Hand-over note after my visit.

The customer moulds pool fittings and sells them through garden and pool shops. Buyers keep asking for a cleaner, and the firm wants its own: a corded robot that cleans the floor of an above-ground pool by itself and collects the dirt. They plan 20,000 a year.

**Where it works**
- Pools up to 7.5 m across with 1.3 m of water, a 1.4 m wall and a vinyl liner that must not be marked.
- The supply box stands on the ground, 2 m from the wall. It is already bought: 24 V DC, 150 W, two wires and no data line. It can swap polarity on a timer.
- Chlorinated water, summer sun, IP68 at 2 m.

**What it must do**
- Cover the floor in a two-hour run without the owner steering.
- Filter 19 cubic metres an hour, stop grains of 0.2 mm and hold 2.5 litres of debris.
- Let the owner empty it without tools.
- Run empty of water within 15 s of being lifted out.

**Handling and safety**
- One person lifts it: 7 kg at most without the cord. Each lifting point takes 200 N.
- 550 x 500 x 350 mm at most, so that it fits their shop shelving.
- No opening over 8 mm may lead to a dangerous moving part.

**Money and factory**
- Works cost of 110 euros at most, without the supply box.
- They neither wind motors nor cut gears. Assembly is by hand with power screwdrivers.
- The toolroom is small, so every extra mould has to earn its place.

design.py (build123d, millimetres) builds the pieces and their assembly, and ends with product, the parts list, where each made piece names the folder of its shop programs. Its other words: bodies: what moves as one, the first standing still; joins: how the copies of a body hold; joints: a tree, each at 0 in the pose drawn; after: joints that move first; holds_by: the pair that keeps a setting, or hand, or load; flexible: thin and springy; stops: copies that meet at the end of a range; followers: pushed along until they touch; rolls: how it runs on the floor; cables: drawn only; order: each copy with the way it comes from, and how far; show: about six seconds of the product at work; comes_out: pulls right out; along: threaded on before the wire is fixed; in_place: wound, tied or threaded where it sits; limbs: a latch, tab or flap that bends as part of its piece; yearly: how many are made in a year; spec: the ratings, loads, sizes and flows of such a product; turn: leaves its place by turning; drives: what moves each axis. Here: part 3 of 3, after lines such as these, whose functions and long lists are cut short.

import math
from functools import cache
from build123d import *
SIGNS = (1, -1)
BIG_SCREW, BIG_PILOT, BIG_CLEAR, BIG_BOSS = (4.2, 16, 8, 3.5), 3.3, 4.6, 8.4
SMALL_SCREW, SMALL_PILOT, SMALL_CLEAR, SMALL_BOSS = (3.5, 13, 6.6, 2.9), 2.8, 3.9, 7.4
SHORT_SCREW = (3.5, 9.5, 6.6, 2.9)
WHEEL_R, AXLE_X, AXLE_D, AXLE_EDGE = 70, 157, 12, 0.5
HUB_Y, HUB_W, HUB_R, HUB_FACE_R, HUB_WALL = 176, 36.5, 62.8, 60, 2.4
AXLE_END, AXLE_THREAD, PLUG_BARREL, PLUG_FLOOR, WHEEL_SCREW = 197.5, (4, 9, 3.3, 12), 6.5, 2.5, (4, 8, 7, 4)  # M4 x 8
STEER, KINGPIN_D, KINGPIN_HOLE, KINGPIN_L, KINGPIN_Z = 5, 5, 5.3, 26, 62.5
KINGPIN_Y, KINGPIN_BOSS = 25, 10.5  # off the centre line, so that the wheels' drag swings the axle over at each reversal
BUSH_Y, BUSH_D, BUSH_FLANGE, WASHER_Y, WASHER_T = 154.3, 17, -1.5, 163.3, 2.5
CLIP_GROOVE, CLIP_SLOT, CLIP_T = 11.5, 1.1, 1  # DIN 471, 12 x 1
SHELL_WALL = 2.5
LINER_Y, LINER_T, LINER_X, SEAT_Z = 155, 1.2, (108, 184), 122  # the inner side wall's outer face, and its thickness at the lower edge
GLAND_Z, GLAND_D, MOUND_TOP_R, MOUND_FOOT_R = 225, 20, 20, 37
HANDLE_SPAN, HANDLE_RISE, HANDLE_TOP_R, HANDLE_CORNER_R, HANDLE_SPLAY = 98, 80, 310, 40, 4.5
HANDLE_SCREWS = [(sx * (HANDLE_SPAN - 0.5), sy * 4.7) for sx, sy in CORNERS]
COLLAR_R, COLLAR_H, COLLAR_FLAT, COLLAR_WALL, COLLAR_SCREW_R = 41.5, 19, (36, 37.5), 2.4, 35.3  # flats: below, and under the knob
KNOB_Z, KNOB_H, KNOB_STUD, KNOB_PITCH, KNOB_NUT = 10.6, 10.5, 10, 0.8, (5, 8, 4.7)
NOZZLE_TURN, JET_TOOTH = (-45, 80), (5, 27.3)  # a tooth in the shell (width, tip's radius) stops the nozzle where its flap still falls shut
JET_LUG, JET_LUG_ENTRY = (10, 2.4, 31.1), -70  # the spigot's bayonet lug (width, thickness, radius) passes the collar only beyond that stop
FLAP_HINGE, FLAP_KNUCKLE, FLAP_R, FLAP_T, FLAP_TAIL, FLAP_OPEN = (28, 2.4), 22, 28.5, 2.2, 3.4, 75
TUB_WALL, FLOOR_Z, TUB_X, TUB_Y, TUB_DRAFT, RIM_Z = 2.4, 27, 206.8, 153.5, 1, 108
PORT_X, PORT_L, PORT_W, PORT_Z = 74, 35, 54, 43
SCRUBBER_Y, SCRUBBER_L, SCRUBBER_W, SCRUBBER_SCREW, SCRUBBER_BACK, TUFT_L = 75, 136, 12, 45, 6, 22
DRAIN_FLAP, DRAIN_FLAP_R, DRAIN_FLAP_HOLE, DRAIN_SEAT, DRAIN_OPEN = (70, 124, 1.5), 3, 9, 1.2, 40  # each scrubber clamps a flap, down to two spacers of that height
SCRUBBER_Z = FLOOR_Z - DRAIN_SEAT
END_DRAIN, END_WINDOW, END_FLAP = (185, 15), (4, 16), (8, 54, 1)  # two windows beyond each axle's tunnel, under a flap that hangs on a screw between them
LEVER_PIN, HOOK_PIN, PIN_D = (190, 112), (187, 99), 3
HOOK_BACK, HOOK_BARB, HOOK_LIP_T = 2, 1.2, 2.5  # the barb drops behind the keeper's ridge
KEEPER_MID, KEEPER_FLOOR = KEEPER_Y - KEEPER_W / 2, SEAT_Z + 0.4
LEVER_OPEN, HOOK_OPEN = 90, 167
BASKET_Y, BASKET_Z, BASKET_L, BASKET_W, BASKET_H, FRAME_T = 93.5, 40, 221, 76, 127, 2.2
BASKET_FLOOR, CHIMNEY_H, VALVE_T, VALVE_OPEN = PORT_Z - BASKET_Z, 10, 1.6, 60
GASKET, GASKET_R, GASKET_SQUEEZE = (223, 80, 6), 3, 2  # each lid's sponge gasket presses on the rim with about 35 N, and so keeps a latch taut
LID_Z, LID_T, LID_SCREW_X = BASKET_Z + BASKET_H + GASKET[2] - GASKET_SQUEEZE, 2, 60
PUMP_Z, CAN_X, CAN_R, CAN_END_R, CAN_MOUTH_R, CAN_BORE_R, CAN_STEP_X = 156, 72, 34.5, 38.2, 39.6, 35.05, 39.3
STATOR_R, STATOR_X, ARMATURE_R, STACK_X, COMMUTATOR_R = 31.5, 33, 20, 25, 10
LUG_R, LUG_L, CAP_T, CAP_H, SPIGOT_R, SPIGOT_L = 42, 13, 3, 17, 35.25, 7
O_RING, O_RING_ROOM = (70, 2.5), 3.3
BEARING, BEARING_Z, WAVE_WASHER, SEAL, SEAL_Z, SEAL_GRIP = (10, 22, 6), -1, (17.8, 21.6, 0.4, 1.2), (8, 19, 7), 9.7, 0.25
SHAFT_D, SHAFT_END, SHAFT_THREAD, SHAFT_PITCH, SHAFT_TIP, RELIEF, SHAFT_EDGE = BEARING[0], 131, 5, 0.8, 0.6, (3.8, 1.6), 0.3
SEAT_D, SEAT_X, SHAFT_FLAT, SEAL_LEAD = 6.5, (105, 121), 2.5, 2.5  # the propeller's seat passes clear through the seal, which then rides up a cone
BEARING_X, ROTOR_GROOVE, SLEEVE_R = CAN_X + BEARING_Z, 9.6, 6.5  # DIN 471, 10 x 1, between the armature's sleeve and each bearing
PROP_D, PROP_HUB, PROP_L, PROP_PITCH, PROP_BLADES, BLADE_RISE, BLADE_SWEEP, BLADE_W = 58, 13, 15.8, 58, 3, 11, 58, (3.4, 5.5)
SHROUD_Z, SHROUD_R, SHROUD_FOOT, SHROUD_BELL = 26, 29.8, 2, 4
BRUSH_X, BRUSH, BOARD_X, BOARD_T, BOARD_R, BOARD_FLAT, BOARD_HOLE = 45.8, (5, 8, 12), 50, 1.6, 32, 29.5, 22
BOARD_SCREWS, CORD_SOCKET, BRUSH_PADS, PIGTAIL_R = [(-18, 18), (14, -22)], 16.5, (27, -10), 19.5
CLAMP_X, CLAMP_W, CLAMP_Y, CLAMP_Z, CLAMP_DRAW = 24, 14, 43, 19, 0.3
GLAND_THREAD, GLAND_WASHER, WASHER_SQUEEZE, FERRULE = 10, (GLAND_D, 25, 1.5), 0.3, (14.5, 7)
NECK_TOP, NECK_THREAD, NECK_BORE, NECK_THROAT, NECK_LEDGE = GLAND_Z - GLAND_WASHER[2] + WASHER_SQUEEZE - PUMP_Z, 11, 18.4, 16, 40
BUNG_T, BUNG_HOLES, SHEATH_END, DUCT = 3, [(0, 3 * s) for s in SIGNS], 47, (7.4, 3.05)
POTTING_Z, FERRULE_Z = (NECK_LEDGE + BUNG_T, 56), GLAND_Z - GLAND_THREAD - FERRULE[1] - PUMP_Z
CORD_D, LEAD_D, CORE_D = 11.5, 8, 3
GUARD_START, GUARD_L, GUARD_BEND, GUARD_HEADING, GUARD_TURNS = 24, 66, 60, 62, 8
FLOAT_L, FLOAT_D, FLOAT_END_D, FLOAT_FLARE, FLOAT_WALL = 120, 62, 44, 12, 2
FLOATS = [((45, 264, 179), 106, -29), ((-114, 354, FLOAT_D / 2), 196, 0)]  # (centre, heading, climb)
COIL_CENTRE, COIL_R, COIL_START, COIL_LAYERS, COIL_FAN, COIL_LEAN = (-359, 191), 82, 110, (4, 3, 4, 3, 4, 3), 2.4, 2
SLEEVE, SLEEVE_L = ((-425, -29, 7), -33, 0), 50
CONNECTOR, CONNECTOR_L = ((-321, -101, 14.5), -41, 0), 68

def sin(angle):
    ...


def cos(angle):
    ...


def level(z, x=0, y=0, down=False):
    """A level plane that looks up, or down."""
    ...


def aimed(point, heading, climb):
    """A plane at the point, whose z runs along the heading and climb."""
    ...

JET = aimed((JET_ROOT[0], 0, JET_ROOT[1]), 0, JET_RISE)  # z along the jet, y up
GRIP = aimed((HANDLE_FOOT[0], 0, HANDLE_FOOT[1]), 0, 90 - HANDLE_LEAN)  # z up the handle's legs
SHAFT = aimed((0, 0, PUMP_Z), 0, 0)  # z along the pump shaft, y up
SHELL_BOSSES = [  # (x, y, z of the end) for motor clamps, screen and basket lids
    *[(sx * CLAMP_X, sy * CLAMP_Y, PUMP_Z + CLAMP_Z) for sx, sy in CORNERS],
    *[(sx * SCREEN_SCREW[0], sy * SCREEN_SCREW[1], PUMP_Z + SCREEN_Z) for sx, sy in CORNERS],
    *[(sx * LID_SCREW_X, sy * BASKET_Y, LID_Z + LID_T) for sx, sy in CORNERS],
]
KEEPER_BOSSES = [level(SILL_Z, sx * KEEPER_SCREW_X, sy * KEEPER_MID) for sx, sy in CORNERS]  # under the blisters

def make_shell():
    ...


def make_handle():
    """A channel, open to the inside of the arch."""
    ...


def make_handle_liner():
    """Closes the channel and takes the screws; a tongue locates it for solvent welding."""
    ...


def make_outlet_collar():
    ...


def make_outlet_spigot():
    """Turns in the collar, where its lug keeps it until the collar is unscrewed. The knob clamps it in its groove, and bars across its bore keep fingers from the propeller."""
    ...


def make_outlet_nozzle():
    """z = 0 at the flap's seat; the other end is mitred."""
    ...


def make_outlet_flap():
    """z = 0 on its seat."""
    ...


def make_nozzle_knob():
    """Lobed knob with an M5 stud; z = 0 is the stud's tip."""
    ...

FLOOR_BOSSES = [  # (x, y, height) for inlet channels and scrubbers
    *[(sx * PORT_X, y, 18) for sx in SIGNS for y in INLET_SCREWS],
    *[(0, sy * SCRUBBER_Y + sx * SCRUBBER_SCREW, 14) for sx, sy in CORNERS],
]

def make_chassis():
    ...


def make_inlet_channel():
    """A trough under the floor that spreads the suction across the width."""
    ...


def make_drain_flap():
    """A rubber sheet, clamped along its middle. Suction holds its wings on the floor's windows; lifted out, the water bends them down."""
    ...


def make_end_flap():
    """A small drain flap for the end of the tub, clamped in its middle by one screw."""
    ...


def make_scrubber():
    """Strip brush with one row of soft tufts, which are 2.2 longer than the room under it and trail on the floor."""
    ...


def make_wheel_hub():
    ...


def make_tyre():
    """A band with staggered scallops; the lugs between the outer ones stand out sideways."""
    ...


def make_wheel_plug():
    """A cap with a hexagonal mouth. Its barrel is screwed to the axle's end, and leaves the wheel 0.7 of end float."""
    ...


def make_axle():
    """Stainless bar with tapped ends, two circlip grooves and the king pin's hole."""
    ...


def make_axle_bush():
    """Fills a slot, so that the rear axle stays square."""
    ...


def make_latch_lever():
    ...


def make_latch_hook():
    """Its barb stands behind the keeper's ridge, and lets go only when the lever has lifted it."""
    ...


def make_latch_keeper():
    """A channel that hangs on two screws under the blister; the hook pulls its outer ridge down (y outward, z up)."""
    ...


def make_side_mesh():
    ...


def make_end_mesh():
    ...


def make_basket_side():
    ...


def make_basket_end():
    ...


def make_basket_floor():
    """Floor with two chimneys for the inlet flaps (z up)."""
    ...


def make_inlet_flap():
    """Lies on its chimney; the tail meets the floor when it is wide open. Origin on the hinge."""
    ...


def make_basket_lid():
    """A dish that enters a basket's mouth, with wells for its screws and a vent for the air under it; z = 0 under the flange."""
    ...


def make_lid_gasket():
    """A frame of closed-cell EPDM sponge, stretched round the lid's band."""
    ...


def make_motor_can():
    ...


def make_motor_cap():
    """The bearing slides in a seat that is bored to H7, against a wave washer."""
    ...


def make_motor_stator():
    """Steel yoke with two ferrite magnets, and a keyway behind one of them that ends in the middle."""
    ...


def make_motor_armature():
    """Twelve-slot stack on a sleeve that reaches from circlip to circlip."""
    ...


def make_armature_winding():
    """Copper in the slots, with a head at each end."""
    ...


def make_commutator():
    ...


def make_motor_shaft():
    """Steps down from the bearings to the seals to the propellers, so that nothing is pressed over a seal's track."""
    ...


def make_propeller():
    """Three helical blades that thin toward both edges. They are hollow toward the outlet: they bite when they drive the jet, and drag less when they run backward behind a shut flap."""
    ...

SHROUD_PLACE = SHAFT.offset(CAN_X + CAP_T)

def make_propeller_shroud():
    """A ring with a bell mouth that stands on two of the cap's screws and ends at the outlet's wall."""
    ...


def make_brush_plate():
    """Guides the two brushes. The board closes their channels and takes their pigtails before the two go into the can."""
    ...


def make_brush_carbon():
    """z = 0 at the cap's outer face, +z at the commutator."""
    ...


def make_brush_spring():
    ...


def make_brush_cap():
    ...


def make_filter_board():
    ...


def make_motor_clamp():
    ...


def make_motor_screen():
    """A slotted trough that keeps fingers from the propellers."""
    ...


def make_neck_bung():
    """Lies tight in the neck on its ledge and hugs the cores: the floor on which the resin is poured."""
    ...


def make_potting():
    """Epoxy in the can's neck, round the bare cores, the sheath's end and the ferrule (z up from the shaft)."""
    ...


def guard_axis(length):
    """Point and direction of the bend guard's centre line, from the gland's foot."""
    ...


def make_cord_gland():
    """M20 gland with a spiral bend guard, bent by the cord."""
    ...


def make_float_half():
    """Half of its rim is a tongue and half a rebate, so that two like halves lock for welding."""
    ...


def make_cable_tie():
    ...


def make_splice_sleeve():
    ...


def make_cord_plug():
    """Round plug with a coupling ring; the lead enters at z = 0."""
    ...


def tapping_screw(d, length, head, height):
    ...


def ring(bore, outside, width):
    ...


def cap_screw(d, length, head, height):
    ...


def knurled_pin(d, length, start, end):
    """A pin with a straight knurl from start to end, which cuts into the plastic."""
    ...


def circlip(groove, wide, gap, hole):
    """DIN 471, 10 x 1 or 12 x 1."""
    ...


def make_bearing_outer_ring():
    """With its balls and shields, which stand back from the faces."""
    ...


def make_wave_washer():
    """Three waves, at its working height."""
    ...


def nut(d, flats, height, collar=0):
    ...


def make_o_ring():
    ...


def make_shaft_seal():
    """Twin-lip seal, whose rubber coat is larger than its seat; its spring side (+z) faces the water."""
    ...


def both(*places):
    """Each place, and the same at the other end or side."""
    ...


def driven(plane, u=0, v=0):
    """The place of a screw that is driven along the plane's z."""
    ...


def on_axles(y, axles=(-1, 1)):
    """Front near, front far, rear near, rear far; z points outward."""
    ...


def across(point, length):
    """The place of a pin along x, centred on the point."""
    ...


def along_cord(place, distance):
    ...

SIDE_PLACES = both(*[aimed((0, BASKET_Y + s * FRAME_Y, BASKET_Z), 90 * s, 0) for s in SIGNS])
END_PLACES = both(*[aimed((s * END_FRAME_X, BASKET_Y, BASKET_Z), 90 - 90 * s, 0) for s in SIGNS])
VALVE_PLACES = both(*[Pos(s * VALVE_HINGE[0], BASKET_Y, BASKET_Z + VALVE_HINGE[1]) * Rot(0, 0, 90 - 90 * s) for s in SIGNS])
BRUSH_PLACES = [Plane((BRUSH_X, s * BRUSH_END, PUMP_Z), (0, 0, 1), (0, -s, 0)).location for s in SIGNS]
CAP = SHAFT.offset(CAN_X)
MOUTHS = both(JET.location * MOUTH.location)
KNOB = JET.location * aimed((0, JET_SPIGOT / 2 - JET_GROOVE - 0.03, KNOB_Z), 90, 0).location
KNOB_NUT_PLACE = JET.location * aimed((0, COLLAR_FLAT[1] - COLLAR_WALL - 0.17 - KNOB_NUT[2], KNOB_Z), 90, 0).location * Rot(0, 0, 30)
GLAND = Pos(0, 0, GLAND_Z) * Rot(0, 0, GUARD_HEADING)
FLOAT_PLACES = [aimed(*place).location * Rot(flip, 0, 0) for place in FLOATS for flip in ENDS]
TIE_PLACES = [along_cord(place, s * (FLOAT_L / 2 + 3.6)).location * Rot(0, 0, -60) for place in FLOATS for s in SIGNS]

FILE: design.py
SCREW_SETS = {  # where the screws are driven
    "Handle screw": both(*[driven(GRIP.offset(-SHELL_WALL), u, v) for u, v in HANDLE_SCREWS]),
    "Clamp screw": [driven(level(z - CLAMP_DRAW - 3, x, y)) for x, y, z in SHELL_BOSSES[:4]],
    "Screen screw": [driven(level(z - 2, x, y)) for x, y, z in SHELL_BOSSES[4:8]],
    "Lid screw": [driven(level(z - LID_T, x, y)) for x, y, z in SHELL_BOSSES[8:]],
    "Channel screw": [driven(level(FLOOR_Z - 2, x, y)) for x, y, _ in FLOOR_BOSSES[:6]],
    "Scrubber screw": [driven(level(SCRUBBER_Z - SCRUBBER_BACK, x, y)) for x, y, _ in FLOOR_BOSSES[6:]],
    "End flap screw": [driven(level(FLOOR_Z - END_FLAP[2], s * END_DRAIN[0])) for s in SIGNS],
    "Collar screw": both(*[driven(JET.offset(-SHELL_WALL), s * COLLAR_SCREW_R) for s in SIGNS]),
    "Keeper screw": [driven(place.offset(-SHELL_WALL)) for place in KEEPER_BOSSES],
    "Cap screw": both(*[CAP.location * Pos(0, s * LUG_R, CAP_T) for s in SIGNS]),
    "Shroud screw": both(*[CAP.location * Pos(s * LUG_R, 0, CAP_T + SHROUD_FOOT) for s in SIGNS]),
    "Board screw": [SHAFT.location * Pos(x, y, BOARD_X + BOARD_T) for x, y in BOARD_SCREWS],
}

if __name__ == "__main__":
    big_screw, small_screw = tapping_screw(*BIG_SCREW), tapping_screw(*SMALL_SCREW)

    def at(places, piece):
        return [place * piece for place in places]

    assembly = Compound(children=[
        Location() * make_chassis(),  # Chassis-1
        *at(both(Pos(PORT_X, 0, FLOOR_Z)), make_inlet_channel()),  # Inlet channel
        *at(SCREW_SETS["Channel screw"], big_screw),  # Channel screw
        *at([Pos(0, s * SCRUBBER_Y, FLOOR_Z - DRAIN_FLAP[2]) for s in SIGNS], make_drain_flap()),  # Drain flap
        *at([Pos(0, s * SCRUBBER_Y, SCRUBBER_Z) for s in SIGNS], make_scrubber()),  # Scrubber
        *at(SCREW_SETS["Scrubber screw"], big_screw),  # Scrubber screw
        *at([Pos(s * END_DRAIN[0], 0, FLOOR_Z - END_FLAP[2]) for s in SIGNS], make_end_flap()),  # End flap
        *at(SCREW_SETS["End flap screw"], tapping_screw(*SHORT_SCREW)),  # End flap screw
        *at([aimed((s * AXLE_X, 0, WHEEL_R), 90 * s, 0).location for s in (-1, 1)], make_axle()),  # Axle
        *at([Pos(s * AXLE_X, s * KINGPIN_Y, KINGPIN_Z) for s in (-1, 1)], knurled_pin(KINGPIN_D, KINGPIN_L, 14, 23)),  # King pin
        *at(on_axles(WASHER_Y - CLIP_T, [-1]), circlip(CLIP_GROOVE, 3.4, 3.3, 1.7)),  # Axle circlip
        *at(on_axles(BUSH_Y, [1]), make_axle_bush()),  # Axle bush
        *at(on_axles(WASHER_Y), ring(13, 24, WASHER_T)),  # Wheel washer
        *at(on_axles(HUB_Y), make_wheel_hub()),  # Wheel hub
        *at(on_axles(HUB_Y), make_tyre()),  # Tyre
        *at(on_axles(AXLE_END + PLUG_BARREL), make_wheel_plug()),  # Wheel plug
        *at(on_axles(AXLE_END + PLUG_FLOOR), cap_screw(*WHEEL_SCREW)),  # Wheel screw
        *at(both(aimed((0, *LEVER_PIN), 90, 0)), make_latch_lever()),  # Latch lever
        *at(both(across((0, *LEVER_PIN), 45)), knurled_pin(PIN_D, 45, 37.5, 40.5)),  # Lever pin
        *at(both(aimed((0, *HOOK_PIN), 90, 0)), make_latch_hook()),  # Latch hook
        *at(both(across((0, *HOOK_PIN), 55)), knurled_pin(PIN_D, 55, 25.5, 29.5)),  # Hook pin
        *at(both(Pos(0, BASKET_Y, PORT_Z)), make_basket_floor()),  # Basket floor
        *at(SIDE_PLACES, make_basket_side()),  # Basket side
        *at(SIDE_PLACES, make_side_mesh()),  # Side mesh
        *at(END_PLACES, make_basket_end()),  # Basket end
        *at(END_PLACES, make_end_mesh()),  # End mesh
        *at(VALVE_PLACES, make_inlet_flap()),  # Inlet flap
        Location() * make_shell(),  # Shell-1
        *at(both(GRIP), make_handle()),  # Handle
        *at(both(GRIP), make_handle_liner()),  # Handle liner
        *at(SCREW_SETS["Handle screw"], big_screw),  # Handle screw
        *at(both(JET), make_outlet_collar()),  # Outlet collar
        *at(SCREW_SETS["Collar screw"], small_screw),  # Collar screw
        *at(both(JET), make_outlet_spigot()),  # Outlet spigot
        *at(MOUTHS, make_outlet_nozzle()),  # Outlet nozzle
        *at(MOUTHS, make_outlet_flap()),  # Outlet flap
        *at([place * across((0, *FLAP_HINGE), 28).location for place in MOUTHS], knurled_pin(2, 28, 25.3, 27.7)),  # Flap pin
        *at(both(KNOB), make_nozzle_knob()),  # Nozzle knob
        *at(both(KNOB_NUT_PLACE), nut(*KNOB_NUT)),  # Knob nut
        *at(both(Pos(0, KEEPER_MID, KEEPER_FLOOR)), make_latch_keeper()),  # Latch keeper
        *at(SCREW_SETS["Keeper screw"], small_screw),  # Keeper screw
        SHAFT.location * make_motor_can(),  # Motor can-1
        SHAFT.location * make_motor_stator(),  # Motor stator-1
        SHAFT.location * make_motor_shaft(),  # Motor shaft-1
        *at(both(SHAFT.offset(BEARING_X - CLIP_T)), circlip(ROTOR_GROOVE, 3, 2.4, 1.5)),  # Rotor circlip
        SHAFT.location * make_motor_armature(),  # Motor armature-1
        SHAFT.location * make_armature_winding(),  # Armature winding-1
        SHAFT.location * make_commutator(),  # Commutator-1
        SHAFT.location * make_brush_plate(),  # Brush plate-1
        *at(BRUSH_PLACES, make_brush_carbon()),  # Brush carbon
        *at(BRUSH_PLACES, make_brush_spring()),  # Brush spring
        *at(BRUSH_PLACES, make_brush_cap()),  # Brush cap
        SHAFT.offset(BOARD_X).location * make_filter_board(),  # Suppressor board-1
        *at(SCREW_SETS["Board screw"], tapping_screw(*SHORT_SCREW)),  # Board screw
        Pos(0, 0, PUMP_Z + NECK_LEDGE) * make_neck_bung(),  # Neck bung-1
        Pos(0, 0, PUMP_Z) * make_potting(),  # Potting-1
        Pos(0, 0, PUMP_Z + FERRULE_Z) * ring(CORD_D, *FERRULE),  # Cord ferrule-1
        Pos(0, 0, PUMP_Z + NECK_TOP) * ring(*GLAND_WASHER),  # Gland washer-1
        *at(both(CAP), make_motor_cap()),  # Motor cap
        *at(both(CAP.offset(-O_RING_ROOM / 2)), make_o_ring()),  # Cap O-ring
        *at(both(CAP.offset(BEARING_Z)), make_bearing_outer_ring()),  # Bearing outer ring
        *at(both(CAP.offset(BEARING_Z)), ring(BEARING[0], 13.8, BEARING[2])),  # Bearing inner ring
        *at(both(CAP.offset(BEARING_Z + BEARING[2])), make_wave_washer()),  # Wave washer
        *at(both(CAP.offset(SEAL_Z)), make_shaft_seal()),  # Shaft seal
        *at(SCREW_SETS["Cap screw"], small_screw),  # Cap screw
        *at(both(SHAFT.offset(SEAT_X[0] + PROP_L).location * Rot(0, 180, 0)), make_propeller()),  # Propeller
        *at(both(SHAFT.offset(SEAT_X[1])), ring(5.3, 10, 1)),  # Propeller washer
        *at(both(SHAFT.offset(SEAT_X[1] + 1)), nut(SHAFT_THREAD, 8, 4.7, 1.5)),  # Propeller nut
        *at(both(SHROUD_PLACE), make_propeller_shroud()),  # Propeller shroud
        *at(SCREW_SETS["Shroud screw"], small_screw),  # Shroud screw
        *at(both(SHAFT.offset(CLAMP_X)), make_motor_clamp()),  # Motor clamp
        *at(SCREW_SETS["Clamp screw"], big_screw),  # Clamp screw
        SHAFT.location * make_motor_screen(),  # Motor screen-1
        *at(SCREW_SETS["Screen screw"], big_screw),  # Screen screw
        *at(both(Pos(0, BASKET_Y, LID_Z)), make_basket_lid()),  # Basket lid
        *at(both(Pos(0, BASKET_Y, LID_Z - GASKET[2])), make_lid_gasket()),  # Lid gasket
        *at(SCREW_SETS["Lid screw"], big_screw),  # Lid screw
        GLAND * make_cord_gland(),  # Cord gland-1
        *at(FLOAT_PLACES, make_float_half()),  # Float half
        *at(TIE_PLACES, make_cable_tie()),  # Cable tie
        aimed(*SLEEVE).location * make_splice_sleeve(),  # Splice sleeve-1
        aimed(*CONNECTOR).location * make_cord_plug(),  # Cord plug-1
    ])


# ---------------------------------------------------------------- product

YELLOW, BLACK, RED, WHITE, STEEL = "#f5dc0a plastic", "black plastic", "#c01822 plastic", "white plastic", "stainless steel"
UP, DOWN = [0, 0, 1], [0, 0, -1]
MOTOR = "brushed DC motor set 63 mm, ferrite Y30H, class F, 24 V 150 W, 0.35 N m, 2800 rpm"
CARBON_BRUSH = "copper-graphite brush 5 x 8 x 12, 10 A, with spring and end cap"


def moulded(name, material, finish, **more):
    return {name: {"folder": name.lower().replace(" ", "_"), "material": material, "finish": finish, **more}}


def stainless(size):
    return {"bought": size, "material": "stainless steel 316", "finish": STEEL}


def copies(name, *numbers):
    return [f"{name}-{n}" for n in numbers]


def every(name, count):
    return copies(name, *range(1, count + 1))


def put(names, way=None, travel=0):
    return {"put": [names] if isinstance(names, str) else names, **({"from": list(way), "travel": travel} if way is not None else {})}


def outward(place, sign=1):
    return list(sign * place.z_axis.direction)


def screws(name, travel=20):
    """A step for each screw of a set."""
    return [put(f"{name}-{n}", outward(place), travel) for n, place in enumerate(SCREW_SETS[name], 1)]

def way(body, point, direction):
    return [body, list(Vector(point)), list(Vector(direction).normalized())]


def through(plane):
    return way("shell", plane.origin, plane.z_dir)


def coil():
    """The spare cord, wound in layers: in and out by turns."""
    rings = []
    for layer, turns in enumerate(COIL_LAYERS):
        row = [(COIL_CENTRE[0] + layer * COIL_LEAN, COIL_CENTRE[1] - out * COIL_FAN, CORD_D / 2 + layer * (CORD_D - 0.8), COIL_R + out * (CORD_D + 0.3 + COIL_FAN))
               for out in [k - (turns - 1) / 2 for k in range(turns)]]
        rings += row if layer % 2 else row[::-1]

    def on(x, y, z, r, angle):
        return way("shell", (x + r * cos(angle), y + r * sin(angle), z), (-sin(angle), cos(angle), 0))

    return [on(*(now if step < 5 else [(a + b) / 2 for a, b in zip(now, then)]), COIL_START + 60 * step)
            for now, then in zip(rings, [*rings[1:], rings[-1]]) for step in range(6)] + [on(*rings[-1], COIL_START)]


def cord():
    guard = [[(GLAND * Pos(v)).position for v in guard_axis(length)] for length in (0, GUARD_L / 2, GUARD_L)]
    return [
        way("shell", (0, 0, PUMP_Z + SHEATH_END), UP),
        *[way("shell", point, tip - GLAND.position) for point, tip in guard],
        way("shell", (18, 54, 300), (0.22, 0.87, -0.44)),
        way("shell", (42, 130, 254), (0.28, 0.81, -0.51)),
        *[through(along_cord(place, s * (FLOAT_L / 2 + 8))) for place in FLOATS for s in (-1, 1)],
        way("shell", (-288, 335, 14), (-0.98, -0.19, -0.08)),
        *coil(),
        way("shell", (-472, 217, 44), (-0.7, -0.63, -0.33)),
        way("shell", (-509, 132, 10), (-0.02, -0.98, -0.2)),
        way("shell", (-483, 38, CORD_D / 2), (0.52, -0.86, 0)),
        through(along_cord(SLEEVE, 0)), through(along_cord(SLEEVE, SLEEVE_L - 8)),
    ]


def core(side):
    """One of the cord's cores: from the potting through the bung and along the can's duct to its plug on the board."""
    hole, y, pin, duct, loop = side * BUNG_HOLES[0][1], side * (CORE_D / 2 + 0.1), side * 2.5, PUMP_Z + STATOR_R + CORE_D / 2, PUMP_Z + 31
    socket, bend = PUMP_Z + CORD_SOCKET, 3 * CORE_D
    return [way("shell", (0, hole, PUMP_Z + SHEATH_END), DOWN), way("shell", (0, hole, duct + bend), DOWN), way("shell", (bend, y, duct), (1, 0, 0)), way("shell", (BOARD_X + 2, y, duct), (1, 0, 0)),
            way("shell", (66, y, loop), (1, 0, 0)), way("shell", (70, y, loop), (1, 0, 0)), way("shell", (70 + (loop - socket) / 2, pin, (loop + socket) / 2), DOWN), way("shell", (70, pin, socket), (-1, 0, 0)),
            way("shell", (BOARD_X + BOARD_T, pin, socket), (-1, 0, 0))]


def pigtail(side):
    """From a brush's flank to its pad on the board."""
    land = (side * BRUSH_PADS[0], PUMP_Z + BRUSH_PADS[1])
    return [way("shell", (BRUSH_X, side * PIGTAIL_R, PUMP_Z - BRUSH[0] / 2 + 0.5), DOWN), way("shell", (BRUSH_X - 0.3, side * PIGTAIL_R, PUMP_Z - 6), DOWN),
            way("shell", (BRUSH_X - 1.5, side * (PIGTAIL_R + 4), land[1]), (0, side, 0)), way("shell", (BOARD_X - 1.5, *land), (1, 0, 0)), way("shell", (BOARD_X + BOARD_T, *land), (1, 0, 0))]


WHEELS = ["front near wheel", "front far wheel", "rear near wheel", "rear far wheel"]
SIDES, OUTLETS = ["far", "near"], ["rear", "front"]
INLETS = ["far rear inlet", "far front inlet", "near front inlet", "near rear inlet"]
UNLATCHED = {f"{side} {part}": angle for side in SIDES for part, angle in (("lever", LEVER_OPEN), ("hook", HOOK_OPEN))}
ROTOR = ["Motor armature-1", "Armature winding-1", "Commutator-1"]
PAIR = list(zip((1, 2), SIGNS))

product = {
    "name": "Jet-driven robotic cleaner for above-ground pools",
    "yearly": 20000,
    "pieces": {
        **moulded("Shell", "ASA", YELLOW),
        **moulded("Chassis", "ABS", BLACK),
        **moulded("Handle", "ASA", BLACK),
        **moulded("Handle liner", "ASA", BLACK),
        **moulded("Outlet collar", "ASA", BLACK),
        **moulded("Outlet spigot", "ASA", BLACK),
        **moulded("Outlet nozzle", "ASA", BLACK),
        **moulded("Outlet flap", "ASA", BLACK),
        **moulded("Wheel hub", "ASA", YELLOW),
        **moulded("Tyre", "TPE", "#2b2b2b rubber"),
        **moulded("Wheel plug", "acetal (POM)", BLACK),
        **moulded("Axle bush", "acetal (POM)", BLACK),
        **moulded("Latch lever", "acetal (POM)", RED),
        **moulded("Latch hook", "acetal (POM)", RED),
        **moulded("Latch keeper", "PP-GF30", BLACK),
        **moulded("Inlet channel", "ABS", BLACK),
        **moulded("Basket floor", "PP", WHITE),
        **moulded("Basket side", "PP", WHITE),
        **moulded("Basket end", "PP", WHITE),
        **moulded("Inlet flap", "acetal (POM)", WHITE),
        **moulded("Basket lid", "PP", WHITE),
        **moulded("Motor can", "PBT-GF30", BLACK, threads=[{"male": False, "d": GLAND_D, "pitch": 1.5, "from": [0, NECK_TOP, 0], "to": [0, NECK_TOP - NECK_THREAD, 0]}]),
        **moulded("Motor cap", "PBT-GF30", BLACK),
        **moulded("Brush plate", "PBT-GF30", "#8a6a3a plastic"),
        **moulded("Propeller", "PP-GF30", "#d8d8d0 plastic"),
        **moulded("Propeller shroud", "ABS", BLACK),
        **moulded("Motor clamp", "PP-GF30", BLACK),
        **moulded("Motor screen", "PP", BLACK),
        **moulded("Float half", "ASA", BLACK),
        "Side mesh": {"folder": "side_mesh", "material": "fabric", "finish": "#d6d8dc fabric"},
        "End mesh": {"folder": "end_mesh", "material": "fabric", "finish": "#d6d8dc fabric"},
        "Lid gasket": {"folder": "lid_gasket", "material": "foam", "finish": "black foam"},
        "Drain flap": {"folder": "drain_flap", "material": "silicone", "finish": "black rubber"},
        "End flap": {"folder": "end_flap", "material": "silicone", "finish": "black rubber"},
        "Neck bung": {"folder": "neck_bung", "material": "rubber EPDM", "finish": "black rubber"},
        "Axle": {"folder": "axle", "material": "stainless steel 316", "finish": STEEL,
                 "threads": [{"male": False, "d": AXLE_THREAD[0], "pitch": 0.7, "from": [0, 0, s * AXLE_END], "to": [0, 0, s * (AXLE_END - AXLE_THREAD[1])]} for s in SIGNS]},
        "Motor shaft": {"folder": "motor_shaft", "material": "stainless steel 316", "finish": STEEL,
                        "threads": [{"male": True, "d": SHAFT_THREAD, "pitch": SHAFT_PITCH, "from": [0, 0, s * SHAFT_END], "to": [0, 0, s * (SEAT_X[1] + RELIEF[1])]} for s in SIGNS]},
        "Suppressor board": {"folder": "suppressor_board", "material": "FR4", "finish": "green"},
        "Motor stator": {"bought": MOTOR, "material": "steel", "finish": "zinc steel", "grams": 585},
        "Motor armature": {"bought": MOTOR, "material": "steel", "finish": "blackened steel", "grams": 330},
        "Armature winding": {"bought": MOTOR, "material": "copper", "finish": "copper", "grams": 150},
        "Commutator": {"bought": MOTOR, "material": "copper", "finish": "copper", "grams": 18},
        "Brush carbon": {"bought": CARBON_BRUSH, "material": "carbon graphite", "finish": "black", "grams": 0.8},
        "Brush spring": {"bought": CARBON_BRUSH, "material": "spring steel", "finish": "steel", "grams": 0.06, "flexible": True},
        "Brush cap": {"bought": CARBON_BRUSH, "material": "brass", "finish": "brass", "grams": 0.2},
        "Bearing outer ring": {"bought": "BEARING 6900"},
        "Bearing inner ring": {"bought": "BEARING 6900"},
        "Shaft seal": {"bought": "rotary shaft seal 8 x 19 x 7, twin lip, NBR, stainless spring", "material": "rubber NBR", "finish": "black rubber", "grams": 3},
        "Cap O-ring": {"bought": "ORING 70x2.5", "material": "rubber NBR", "finish": "black rubber"},
        "Potting": {"bought": "epoxy potting resin", "material": "epoxy resin", "finish": BLACK, "grams": 3},
        "Scrubber": {"bought": "strip brush 136 x 12, nylon bristles 0.15 x 22", "material": "PA6", "finish": BLACK, "grams": 13},
        "Nozzle knob": {"bought": "lobed knob 20 mm with stainless stud M5 x 10", "material": "PA6", "finish": BLACK, "grams": 6,
                        "threads": [{"male": True, "d": KNOB_NUT[0], "pitch": KNOB_PITCH, "from": [0, 0, KNOB_STUD], "to": [0, 0, 0]}]},
        "Cord gland": {"bought": "spiral cable gland M20 x 1.5, cable 7 to 13 mm, nylon, IP68", "material": "PA6", "finish": BLACK, "grams": 22,
                       "threads": [{"male": True, "d": GLAND_D, "pitch": 1.5, "from": [0, 0, 0], "to": [0, 0, -GLAND_THREAD]}]},
        "Gland washer": {"bought": "sealing washer for gland M20, 20 x 25 x 1.5, EPDM", "material": "rubber EPDM", "finish": "black rubber", "grams": 0.3},
        # Crimped on the sheath, it bears on the gland's end: a pull on the cord goes into the neck's thread, and not into the resin or the cores
        "Cord ferrule": {**stainless("crimp ferrule 14.5 x 11.5 x 7"), "grams": 3.4},
        "Cord plug": {"bought": "circular cable plug with coupling ring, 2 pins, 250 V 16 A, IP67", "material": "PA6", "finish": BLACK, "grams": 30},
        "Splice sleeve": {"bought": "glue-lined heat-shrink sleeve 19/6 x 50", "material": "rubber", "finish": "black rubber", "grams": 2},
        "Cable tie": {"bought": "nylon tie 4.8 wide", "material": "PA6", "finish": WHITE, "grams": 0.5},
        "Wheel washer": {"bought": "NYLON M12"},
        "Wheel screw": {**stainless("ISO4762 M4x8"), "finish": "blackened steel"},  # with a thread-locking patch
        "Axle circlip": {"bought": "shaft circlip DIN 471 12 x 1, groove 11.5 x 1.1", "material": "stainless spring steel 301", "finish": STEEL, "grams": 0.5, "flexible": True},
        "Rotor circlip": {"bought": "shaft circlip DIN 471 10 x 1, groove 9.6 x 1.1", "material": "stainless spring steel 301", "finish": STEEL, "grams": 0.4, "flexible": True},
        "Wave washer": {"bought": "wave spring washer for a 22 mm bearing, 21.6 x 17.8 x 0.4, 30 N at 1.2 high", "material": "stainless spring steel 301", "finish": STEEL, "grams": 0.37, "flexible": True},
        "King pin": {**stainless("knurled pin 5 x 26"), "grams": 4.1},
        "Lever pin": {**stainless("knurled pin 3 x 45"), "grams": 2.5},
        "Hook pin": {**stainless("centre-knurled pin 3 x 55"), "grams": 3.1},
        "Flap pin": {**stainless("knurled pin 2 x 28"), "grams": 0.7},
        "Knob nut": stainless("ISO4032 M5"),
        "Propeller nut": stainless("ISO7040 M5"),  # run up snug: its washer seats on the shaft's shoulder, 0.2 off the hub
        "Propeller washer": stainless("ISO7089 M5"),
        **{f"{name} screw": stainless("TAPPING 4.2x16") for name in ("Handle", "Clamp", "Screen", "Lid", "Channel", "Scrubber")},
        **{f"{name} screw": stainless("TAPPING 3.5x13") for name in ("Collar", "Keeper", "Cap", "Shroud")},
        "Board screw": stainless("TAPPING 3.5x9.5"),
        "End flap screw": stainless("TAPPING 3.5x9.5"),
    },
    "bodies": {
        "chassis": ["Chassis-1"],
        "front axle": ["Axle-1", *[c for name in ("Axle circlip", "Wheel washer", "Wheel plug", "Wheel screw") for c in every(name, 2)]],
        **{name: [f"Wheel hub-{n}", f"Tyre-{n}"] for n, name in enumerate(WHEELS, 1)},
        **{f"{side} lever": [f"Latch lever-{n}", f"Hook pin-{n}"] for n, side in enumerate(SIDES, 1)},
        **{f"{side} hook": [f"Latch hook-{n}"] for n, side in enumerate(SIDES, 1)},
        **{f"{side} basket": [f"Basket floor-{n}", *[c for name in ("Basket side", "Side mesh", "Basket end", "End mesh") for c in copies(name, 2 * n - 1, 2 * n)]] for n, side in enumerate(SIDES, 1)},
        **{name: [f"Inlet flap-{n}"] for n, name in enumerate(INLETS, 1)},
        "shell": [
            *[f"{name}-1" for name in ("Shell", "Motor can", "Motor stator", "Brush plate", "Suppressor board", "Neck bung", "Potting", "Cord ferrule", "Gland washer", "Motor screen", "Cord gland", "Splice sleeve", "Cord plug")],
            *[c for name in ("Handle", "Handle liner", "Outlet collar", "Knob nut", "Latch keeper", "Brush carbon", "Brush spring", "Brush cap", "Motor cap",
                             "Cap O-ring", "Wave washer", "Bearing outer ring", "Shaft seal", "Propeller shroud", "Motor clamp", "Basket lid", "Lid gasket") for c in every(name, 2)],
            *every("Float half", 4), *every("Cable tie", 4),
            *[c for name, places in SCREW_SETS.items() if name not in ("Channel screw", "Scrubber screw", "End flap screw") for c in every(name, len(places))],
        ],
        "pump": ["Motor shaft-1", *ROTOR, *[c for name in ("Rotor circlip", "Bearing inner ring", "Propeller", "Propeller washer", "Propeller nut") for c in every(name, 2)]],
        **{f"{end} knob": [f"Nozzle knob-{n}"] for n, end in enumerate(OUTLETS, 1)},
        **{f"{end} nozzle": [f"Outlet spigot-{n}", f"Outlet nozzle-{n}", f"Flap pin-{n}"] for n, end in enumerate(OUTLETS, 1)},
        **{f"{end} outlet": [f"Outlet flap-{n}"] for n, end in enumerate(OUTLETS, 1)},
    },
    "joins": [
        *[[f"Tyre-{n}", f"Wheel hub-{n}", "press"] for n in range(1, 5)],  # stretched over the rim
        *[[f"Basket {part}-{n}", f"{part.title()} mesh-{n}", "overmould"] for part in ("side", "end") for n in range(1, 5)],
        *[[f"Basket side-{n + a}", f"Basket end-{n + b}", "snap"] for n in (1, 3) for a in (0, 1) for b in (0, 1)],
        *[[f"Float half-{n}", f"Float half-{n + 1}", "weld"] for n in (1, 3)],  # solvent, at the rim and round the tube
        *[join for n in (1, 2) for join in (
            [f"Handle-{n}", f"Handle liner-{n}", "weld"],  # solvent
            [f"Outlet nozzle-{n}", f"Outlet spigot-{n}", "weld"],  # solvent
            [f"King pin-{n}", "Chassis-1", "press"],
            [f"Lever pin-{n}", "Chassis-1", "press"],
            [f"Hook pin-{n}", f"Latch lever-{n}", "press"],
            [f"Lid gasket-{n}", f"Basket lid-{n}", "press"],  # stretched round it
            [f"Flap pin-{n}", f"Outlet nozzle-{n}", "press"],
            [f"Bearing inner ring-{n}", "Motor shaft-1", "press"],
            [f"Shaft seal-{n}", f"Motor cap-{n}", "press"],
        )],
        ["Motor armature-1", "Motor shaft-1", "glue"],  # retaining compound
        ["Motor stator-1", "Motor can-1", "glue"],  # heat-conducting epoxy
        ["Brush plate-1", "Motor can-1", "glue"],
        ["Neck bung-1", "Motor can-1", "press"],
        ["Potting-1", "Motor can-1", "glue"],
        ["Cord ferrule-1", "Potting-1", "glue"],
    ],
    "joints": [
        # The axle has no drive: the wall's push and the wheels' drag act beside its pin and swing it from stop to stop, so that the way back differs from the way out
        {"name": "steering", "type": "hinge", "on": "chassis", "moves": "front axle", "at": [-AXLE_X, -KINGPIN_Y, WHEEL_R], "axis": UP, "range": [-STEER, STEER], "holds_by": "load"},
        *[{"name": name, "type": "hinge", "on": "front axle" if "front" in name else "chassis", "moves": name, "at": list(place.position), "axis": [0, 1, 0]}
          for name, place in zip(WHEELS, on_axles(HUB_Y + HUB_W / 2))],
        # Shut, the hook's pull holds the lever against its bracket, past dead centre. The lever opens first, with the hook leaning on the keeper; then the hook swings out under the blister
        *[joint for side, s in zip(SIDES, SIGNS) for joint in (
            {"name": f"{side} lever", "type": "hinge", "on": "chassis", "moves": f"{side} lever", "at": [0, s * LEVER_PIN[0], LEVER_PIN[1]], "axis": [s, 0, 0], "range": [0, LEVER_OPEN], "holds_by": "hand"},
            {"name": f"{side} hook", "type": "hinge", "on": f"{side} lever", "moves": f"{side} hook", "at": [0, s * HOOK_PIN[0], HOOK_PIN[1]], "axis": [-s, 0, 0], "range": [0, HOOK_OPEN],
             "after": {f"{side} lever": LEVER_OPEN}, "holds_by": "hand"},
        )],
        {"name": "shell lift", "type": "slide", "on": "chassis", "moves": "shell", "at": [0, 0, SEAT_Z], "axis": UP, "range": [0, 250], "comes_out": True, "after": UNLATCHED, "holds_by": "hand"},
        *[{"name": f"{side} basket", "type": "slide", "on": "chassis", "moves": f"{side} basket", "at": [0, s * BASKET_Y, PORT_Z], "axis": UP, "range": [0, 90], "comes_out": True,
           "after": {**UNLATCHED, "shell lift": 250}, "holds_by": "hand"} for side, s in zip(SIDES, SIGNS)],
        *[{"name": name, "type": "hinge", "on": f"{name.split()[0]} basket", "moves": name, "at": list(place.position), "axis": list(-place.y_axis.direction), "range": [0, VALVE_OPEN], "holds_by": "load"}
          for name, place in zip(INLETS, VALVE_PLACES)],
        {"name": "pump", "type": "hinge", "on": "shell", "moves": "pump", "at": [0, 0, PUMP_Z], "axis": [1, 0, 0]},
        *[joint for n, (end, knob, jet, mouth) in enumerate(zip(OUTLETS, both(KNOB), both(JET), MOUTHS), 1) for joint in (
            {"name": f"{end} knob", "type": "screw", "on": "shell", "moves": f"{end} knob", "at": list(knob.position), "axis": outward(knob), "pitch": KNOB_PITCH, "range": [0, 3200], "comes_out": True},
            {"name": f"{end} nozzle", "type": "hinge", "on": "shell", "moves": f"{end} nozzle", "at": list(jet.position), "axis": outward(jet), "range": list(NOZZLE_TURN), "after": {f"{end} knob": 180},
             "holds_by": [f"Nozzle knob-{n}", f"Outlet spigot-{n}"]},
            {"name": f"{end} outlet", "type": "hinge", "on": f"{end} nozzle", "moves": f"{end} outlet", "at": list((mouth * Pos(0, *FLAP_HINGE)).position), "axis": list(-mouth.x_axis.direction),
             "range": [0, FLAP_OPEN], "holds_by": "load"},
        )],
    ],
    "stops": [
        *[{"joint": "steering", "at": s * STEER, "between": ["Axle-1", "Chassis-1"]} for s in SIGNS],
        *[{"joint": f"{side} lever", "at": end, "between": [f"Latch lever-{n}", "Chassis-1"]} for n, side in enumerate(SIDES, 1) for end in (0, LEVER_OPEN)],
        *[{"joint": f"{side} hook", "at": HOOK_OPEN, "between": [f"Latch hook-{n}", f"Latch lever-{n}"]} for n, side in enumerate(SIDES, 1)],
        {"joint": "shell lift", "at": 0, "between": ["Shell-1", "Chassis-1"]},
        *[{"joint": f"{side} basket", "at": 0, "between": [f"Basket floor-{n}", "Chassis-1"]} for n, side in enumerate(SIDES, 1)],
        *[{"joint": name, "at": end, "between": [f"Inlet flap-{n}", f"Basket floor-{(n + 1) // 2}"]} for n, name in enumerate(INLETS, 1) for end in (0, VALVE_OPEN)],
        *[{"joint": f"{name} nozzle", "at": end, "between": [f"Outlet spigot-{n}", "Shell-1"]} for n, name in enumerate(OUTLETS, 1) for end in NOZZLE_TURN],
        *[{"joint": f"{name} outlet", "at": end, "between": [f"Outlet flap-{n}", f"Outlet nozzle-{n}"]} for n, name in enumerate(OUTLETS, 1) for end in (0, FLAP_OPEN)],
    ],
    "followers": [{"joint": f"{side} hook", "between": [f"Latch hook-{n}", f"Latch keeper-{n}"], "toward": -1} for n, side in enumerate(SIDES, 1)],
    "limbs": [{"name": f"{side} {end} drain", "of": f"Drain flap-{n}", "box": [[x, s * DRAIN_FLAP[1], s * 3] for x, s in zip(sorted((sx * SCRUBBER_W / 2, sx * DRAIN_FLAP[0])), (-1, 1))],
               "at": [sx * SCRUBBER_W / 2, sy * SCRUBBER_Y, SCRUBBER_Z], "axis": [0, sx, 0], "range": [0, DRAIN_OPEN]} for side, (n, sy) in zip(SIDES, PAIR) for end, sx in zip(OUTLETS, SIGNS)],
    # Direct drive. The motor turns both propellers: the one that drives the jet, with about 10 N of thrust along the floor, and the one that churns behind its shut flap.
    "drives": [{"joint": "pump", "by": ["Motor stator-1", "Motor armature-1"], "rated": 0.35, "peak": 0.9, "speed": 2800 * 6}],
    "rolls": {"along": [1, 0, 0], "wheels": [[name, f"Tyre-{n}"] for n, name in enumerate(WHEELS, 1)]},
    # One rail: 24 V DC, 6.2 A (15 A at start), from the poolside supply, which holds the switch, fuse, timer and the bridge that reverses it, and is left out.
    # Plug, lead, splice, 12.2 m of floating cord (2 x 1.5 mm2), potted neck, keyed plug J1 of the suppressor board (XT30: 15 A, 30 A peak), chokes, pigtails, brushes, pump motor. No brake, encoder or sensor.
    "cables": [
        {"d": CORD_D, "finish": "#2f66c4 rubber", "through": cord()},
        {"d": LEAD_D, "finish": "black rubber", "through": [through(along_cord(SLEEVE, SLEEVE_L - 8)), through(along_cord(SLEEVE, SLEEVE_L + 4)), way("shell", (-347, -77, 12), (0.8, -0.6, 0.05)),
                                                           through(along_cord(CONNECTOR, 0)), through(along_cord(CONNECTOR, 20))]},
        *[{"d": CORE_D, "finish": colour, "through": core(s)} for s, colour in zip(SIGNS, ("brown plastic", "blue plastic"))],
        *[{"d": 1.2, "finish": "copper", "through": pigtail(s)} for s in SIGNS],
    ],
    "order": [
        *[{"group": f"wheel {n}", "steps": [put(f"Wheel hub-{n}"), put(f"Tyre-{n}", outward(place), 45)]} for n, place in enumerate(on_axles(HUB_Y), 1)],
        *[{"group": f"{part} panel {n}", "steps": [put(f"{part.title()} mesh-{n}"), put(f"Basket {part}-{n}", outward(place), 5)]}
          for part, places in (("side", SIDE_PLACES), ("end", END_PLACES)) for n, place in enumerate(places, 1)],
        *[{"group": f"basket {n}", "steps": [
            put(f"Basket floor-{n}"),
            put(copies("Inlet flap", 2 * n - 1, 2 * n), UP, 10),
            *[put(f"@{part} panel {k}", outward(places[k - 1]), 10) for part, places in (("end", END_PLACES), ("side", SIDE_PLACES)) for k in (2 * n - 1, 2 * n)],
        ]} for n in (1, 2)],
        {"group": "rotor", "steps": [put("Motor shaft-1"), put("Rotor circlip-2", [-1, 0, 0], 65), put(ROTOR, [1, 0, 0], 210), put("Rotor circlip-1", [1, 0, 0], 65),
                                     put(["Bearing outer ring-2", "Bearing inner ring-2"], [-1, 0, 0], 65)]},
        *[{"group": f"cap {n}", "steps": [
            put(f"Motor cap-{n}"),
            put(f"Wave washer-{n}", [-s, 0, 0], 16),
            put(f"Shaft seal-{n}", [s, 0, 0], 10),
            put(f"Cap O-ring-{n}", [-s, 0, 0], 10),
        ]} for n, s in PAIR],
        # Built and soldered on the bench; two pins of the fixture hold the carbons back, and are drawn once it is in the can
        {"group": "brush gear", "steps": [
            put("Brush plate-1"),
            *[put([f"Brush {part}-{n}" for part in ("carbon", "spring", "cap")], [1, 0, 0], 12) for n in (1, 2)],
            put("Suppressor board-1", [1, 0, 0], 10),
            *screws("Board screw"),
        ]},
        {"group": "pump", "steps": [
            put("Motor can-1"),
            put("Neck bung-1", UP, 30),  # with the cord's cores through it; they are laid in the open duct before the stator closes it
            {"put": ["Potting-1"], "in_place": "poured"},
            put("Cord ferrule-1", UP, 20),
            put("Motor stator-1", [1, 0, 0], 110),
            put("@cap 2", [-1, 0, 0], 12),
            put("@rotor", [1, 0, 0], 210),
            put("@brush gear", [1, 0, 0], 95),
            put(["Bearing outer ring-1", "Bearing inner ring-1"], [1, 0, 0], 65),
            put("@cap 1", [1, 0, 0], 70),
            *screws("Cap screw"),
            *[put(f"{name}-{n}", [s, 0, 0], travel) for n, s in PAIR for name, travel in (("Propeller", 30), ("Propeller washer", 12), ("Propeller nut", 10), ("Propeller shroud", 60))],
            *screws("Shroud screw", 40),
        ]},
        *[{"group": f"handle {n}", "steps": [put(f"Handle-{n}"), put(f"Handle liner-{n}", outward(place, -1), 80)]} for n, place in enumerate(both(GRIP), 1)],
        *[{"group": f"outlet {n}", "steps": [
            put(f"Outlet collar-{n}"),
            put(f"Knob nut-{n}", outward(place, -1), 18),
            {**put(f"Outlet spigot-{n}", outward(place), 25), "turn": {"at": list(place.position), "axis": outward(place), "angle": JET_LUG_ENTRY}},
            put(f"Outlet nozzle-{n}", outward(place), 10),
            put(f"Nozzle knob-{n}", list(place.y_axis.direction), 10),
            put(f"Outlet flap-{n}", outward(MOUTHS[n - 1]), 10),
            put(f"Flap pin-{n}", list(MOUTHS[n - 1].x_axis.direction), 32),
        ]} for n, place in enumerate(both(JET), 1)],
        *[{"group": f"float {n}", "steps": [put(f"Float half-{2 * n - 1}"), put(f"Float half-{2 * n}", outward(FLOAT_PLACES[2 * n - 1]), 10)]} for n in (1, 2)],
        {"group": "top", "steps": [
            put("Shell-1"),
            *[put(f"@handle {n}", outward(place), 30) for n, place in enumerate(both(GRIP), 1)],
            *screws("Handle screw"),
            *[put(f"@outlet {n}", outward(place), 80) for n, place in enumerate(both(JET), 1)],
            *screws("Collar screw"),
            put(every("Latch keeper", 2), DOWN, 20),
            *screws("Keeper screw", 25),
            put("@pump", DOWN, 140),
            put(every("Motor clamp", 2), DOWN, 95),
            *screws("Clamp screw"),
            put("Gland washer-1", UP, 10),
            put("Cord gland-1", UP, 20),
            put("Motor screen-1", DOWN, 95),
            *screws("Screen screw"),
            put(every("Basket lid", 2), DOWN, 90),
            *screws("Lid screw"),
            put(every("Lid gasket", 2), DOWN, 20),
        ]},
        put("Chassis-1"),
        put(every("Inlet channel", 2), DOWN, 15),
        *screws("Channel screw"),
        put(every("Drain flap", 2), DOWN, 10),
        put(every("Scrubber", 2), DOWN, 15),
        *screws("Scrubber screw"),
        put(every("End flap", 2), DOWN, 10),
        *screws("End flap screw"),
        put(every("Axle", 2), [0, -1, 0], 400),
        put(every("King pin", 2), DOWN, 65),
        *[step for n, s in PAIR for step in (put(f"Latch lever-{n}", [0, s, -0.6], 25), put(f"Lever pin-{n}", [s, 0, 0], 48))],
        put(["@basket 1"], UP, 90),
        put(["@basket 2"], UP, 90),
        put("@top", UP, 100),
        *[step for n, s in PAIR for step in ({"put": [f"Latch hook-{n}"], "path": [[0, 0.2 * s, HOOK_BARB + 0.3], [0, 25 * s, 0]]}, put(f"Hook pin-{n}", [s, 0, 0], 58))],
        *[put(name, outward(place), 50) for n, place in enumerate(on_axles(HUB_Y), 1)
          for name in (f"Axle circlip-{n}" if n < 3 else f"Axle bush-{n - 2}", f"Wheel washer-{n}", f"@wheel {n}", f"Wheel plug-{n}", f"Wheel screw-{n}")],
        put("@float 1", UP, 80),
        put("@float 2", UP, 80),
        {"put": every("Cable tie", 4), "in_place": "tied"},
        put("Splice sleeve-1", UP, 30),
        put("Cord plug-1", UP, 30),
    ],
    "show": [  # right-handed blades: turning backward, they drive the water out at the rear
        {"move": {"pump": -720, "rear outlet": FLAP_OPEN, "steering": -STEER, **{name: VALVE_OPEN for name in INLETS}}, "seconds": 0.8},
        {"move": {"pump": -3600, "roll": -400}, "seconds": 1.8, "steady": True},
        {"move": {"pump": -3960, "rear outlet": 0, **{name: 0 for name in INLETS}}, "seconds": 0.6},
        {"move": {"pump": -3240, "front outlet": FLAP_OPEN, "steering": STEER, **{name: VALVE_OPEN for name in INLETS}}, "seconds": 0.8},
        {"move": {"pump": -360, "roll": 0}, "seconds": 1.8, "steady": True},
        {"move": {"pump": 0, "front outlet": 0, "steering": 0, **{name: 0 for name in INLETS}}, "seconds": 0.6},
    ],
    "spec": {
        "grams": 5800,
        "volts": 24, "watts": 150, "ip": 68, "depth_m": 2, "rpm": 2800, "use": "outdoor, wet",
        "loads": [{"on": f"Handle-{n}", "newtons": 200, "way": UP, "at": list((place * Pos(0, 0, HANDLE_RISE)).position)} for n, place in enumerate(both(GRIP), 1)],
    },
}
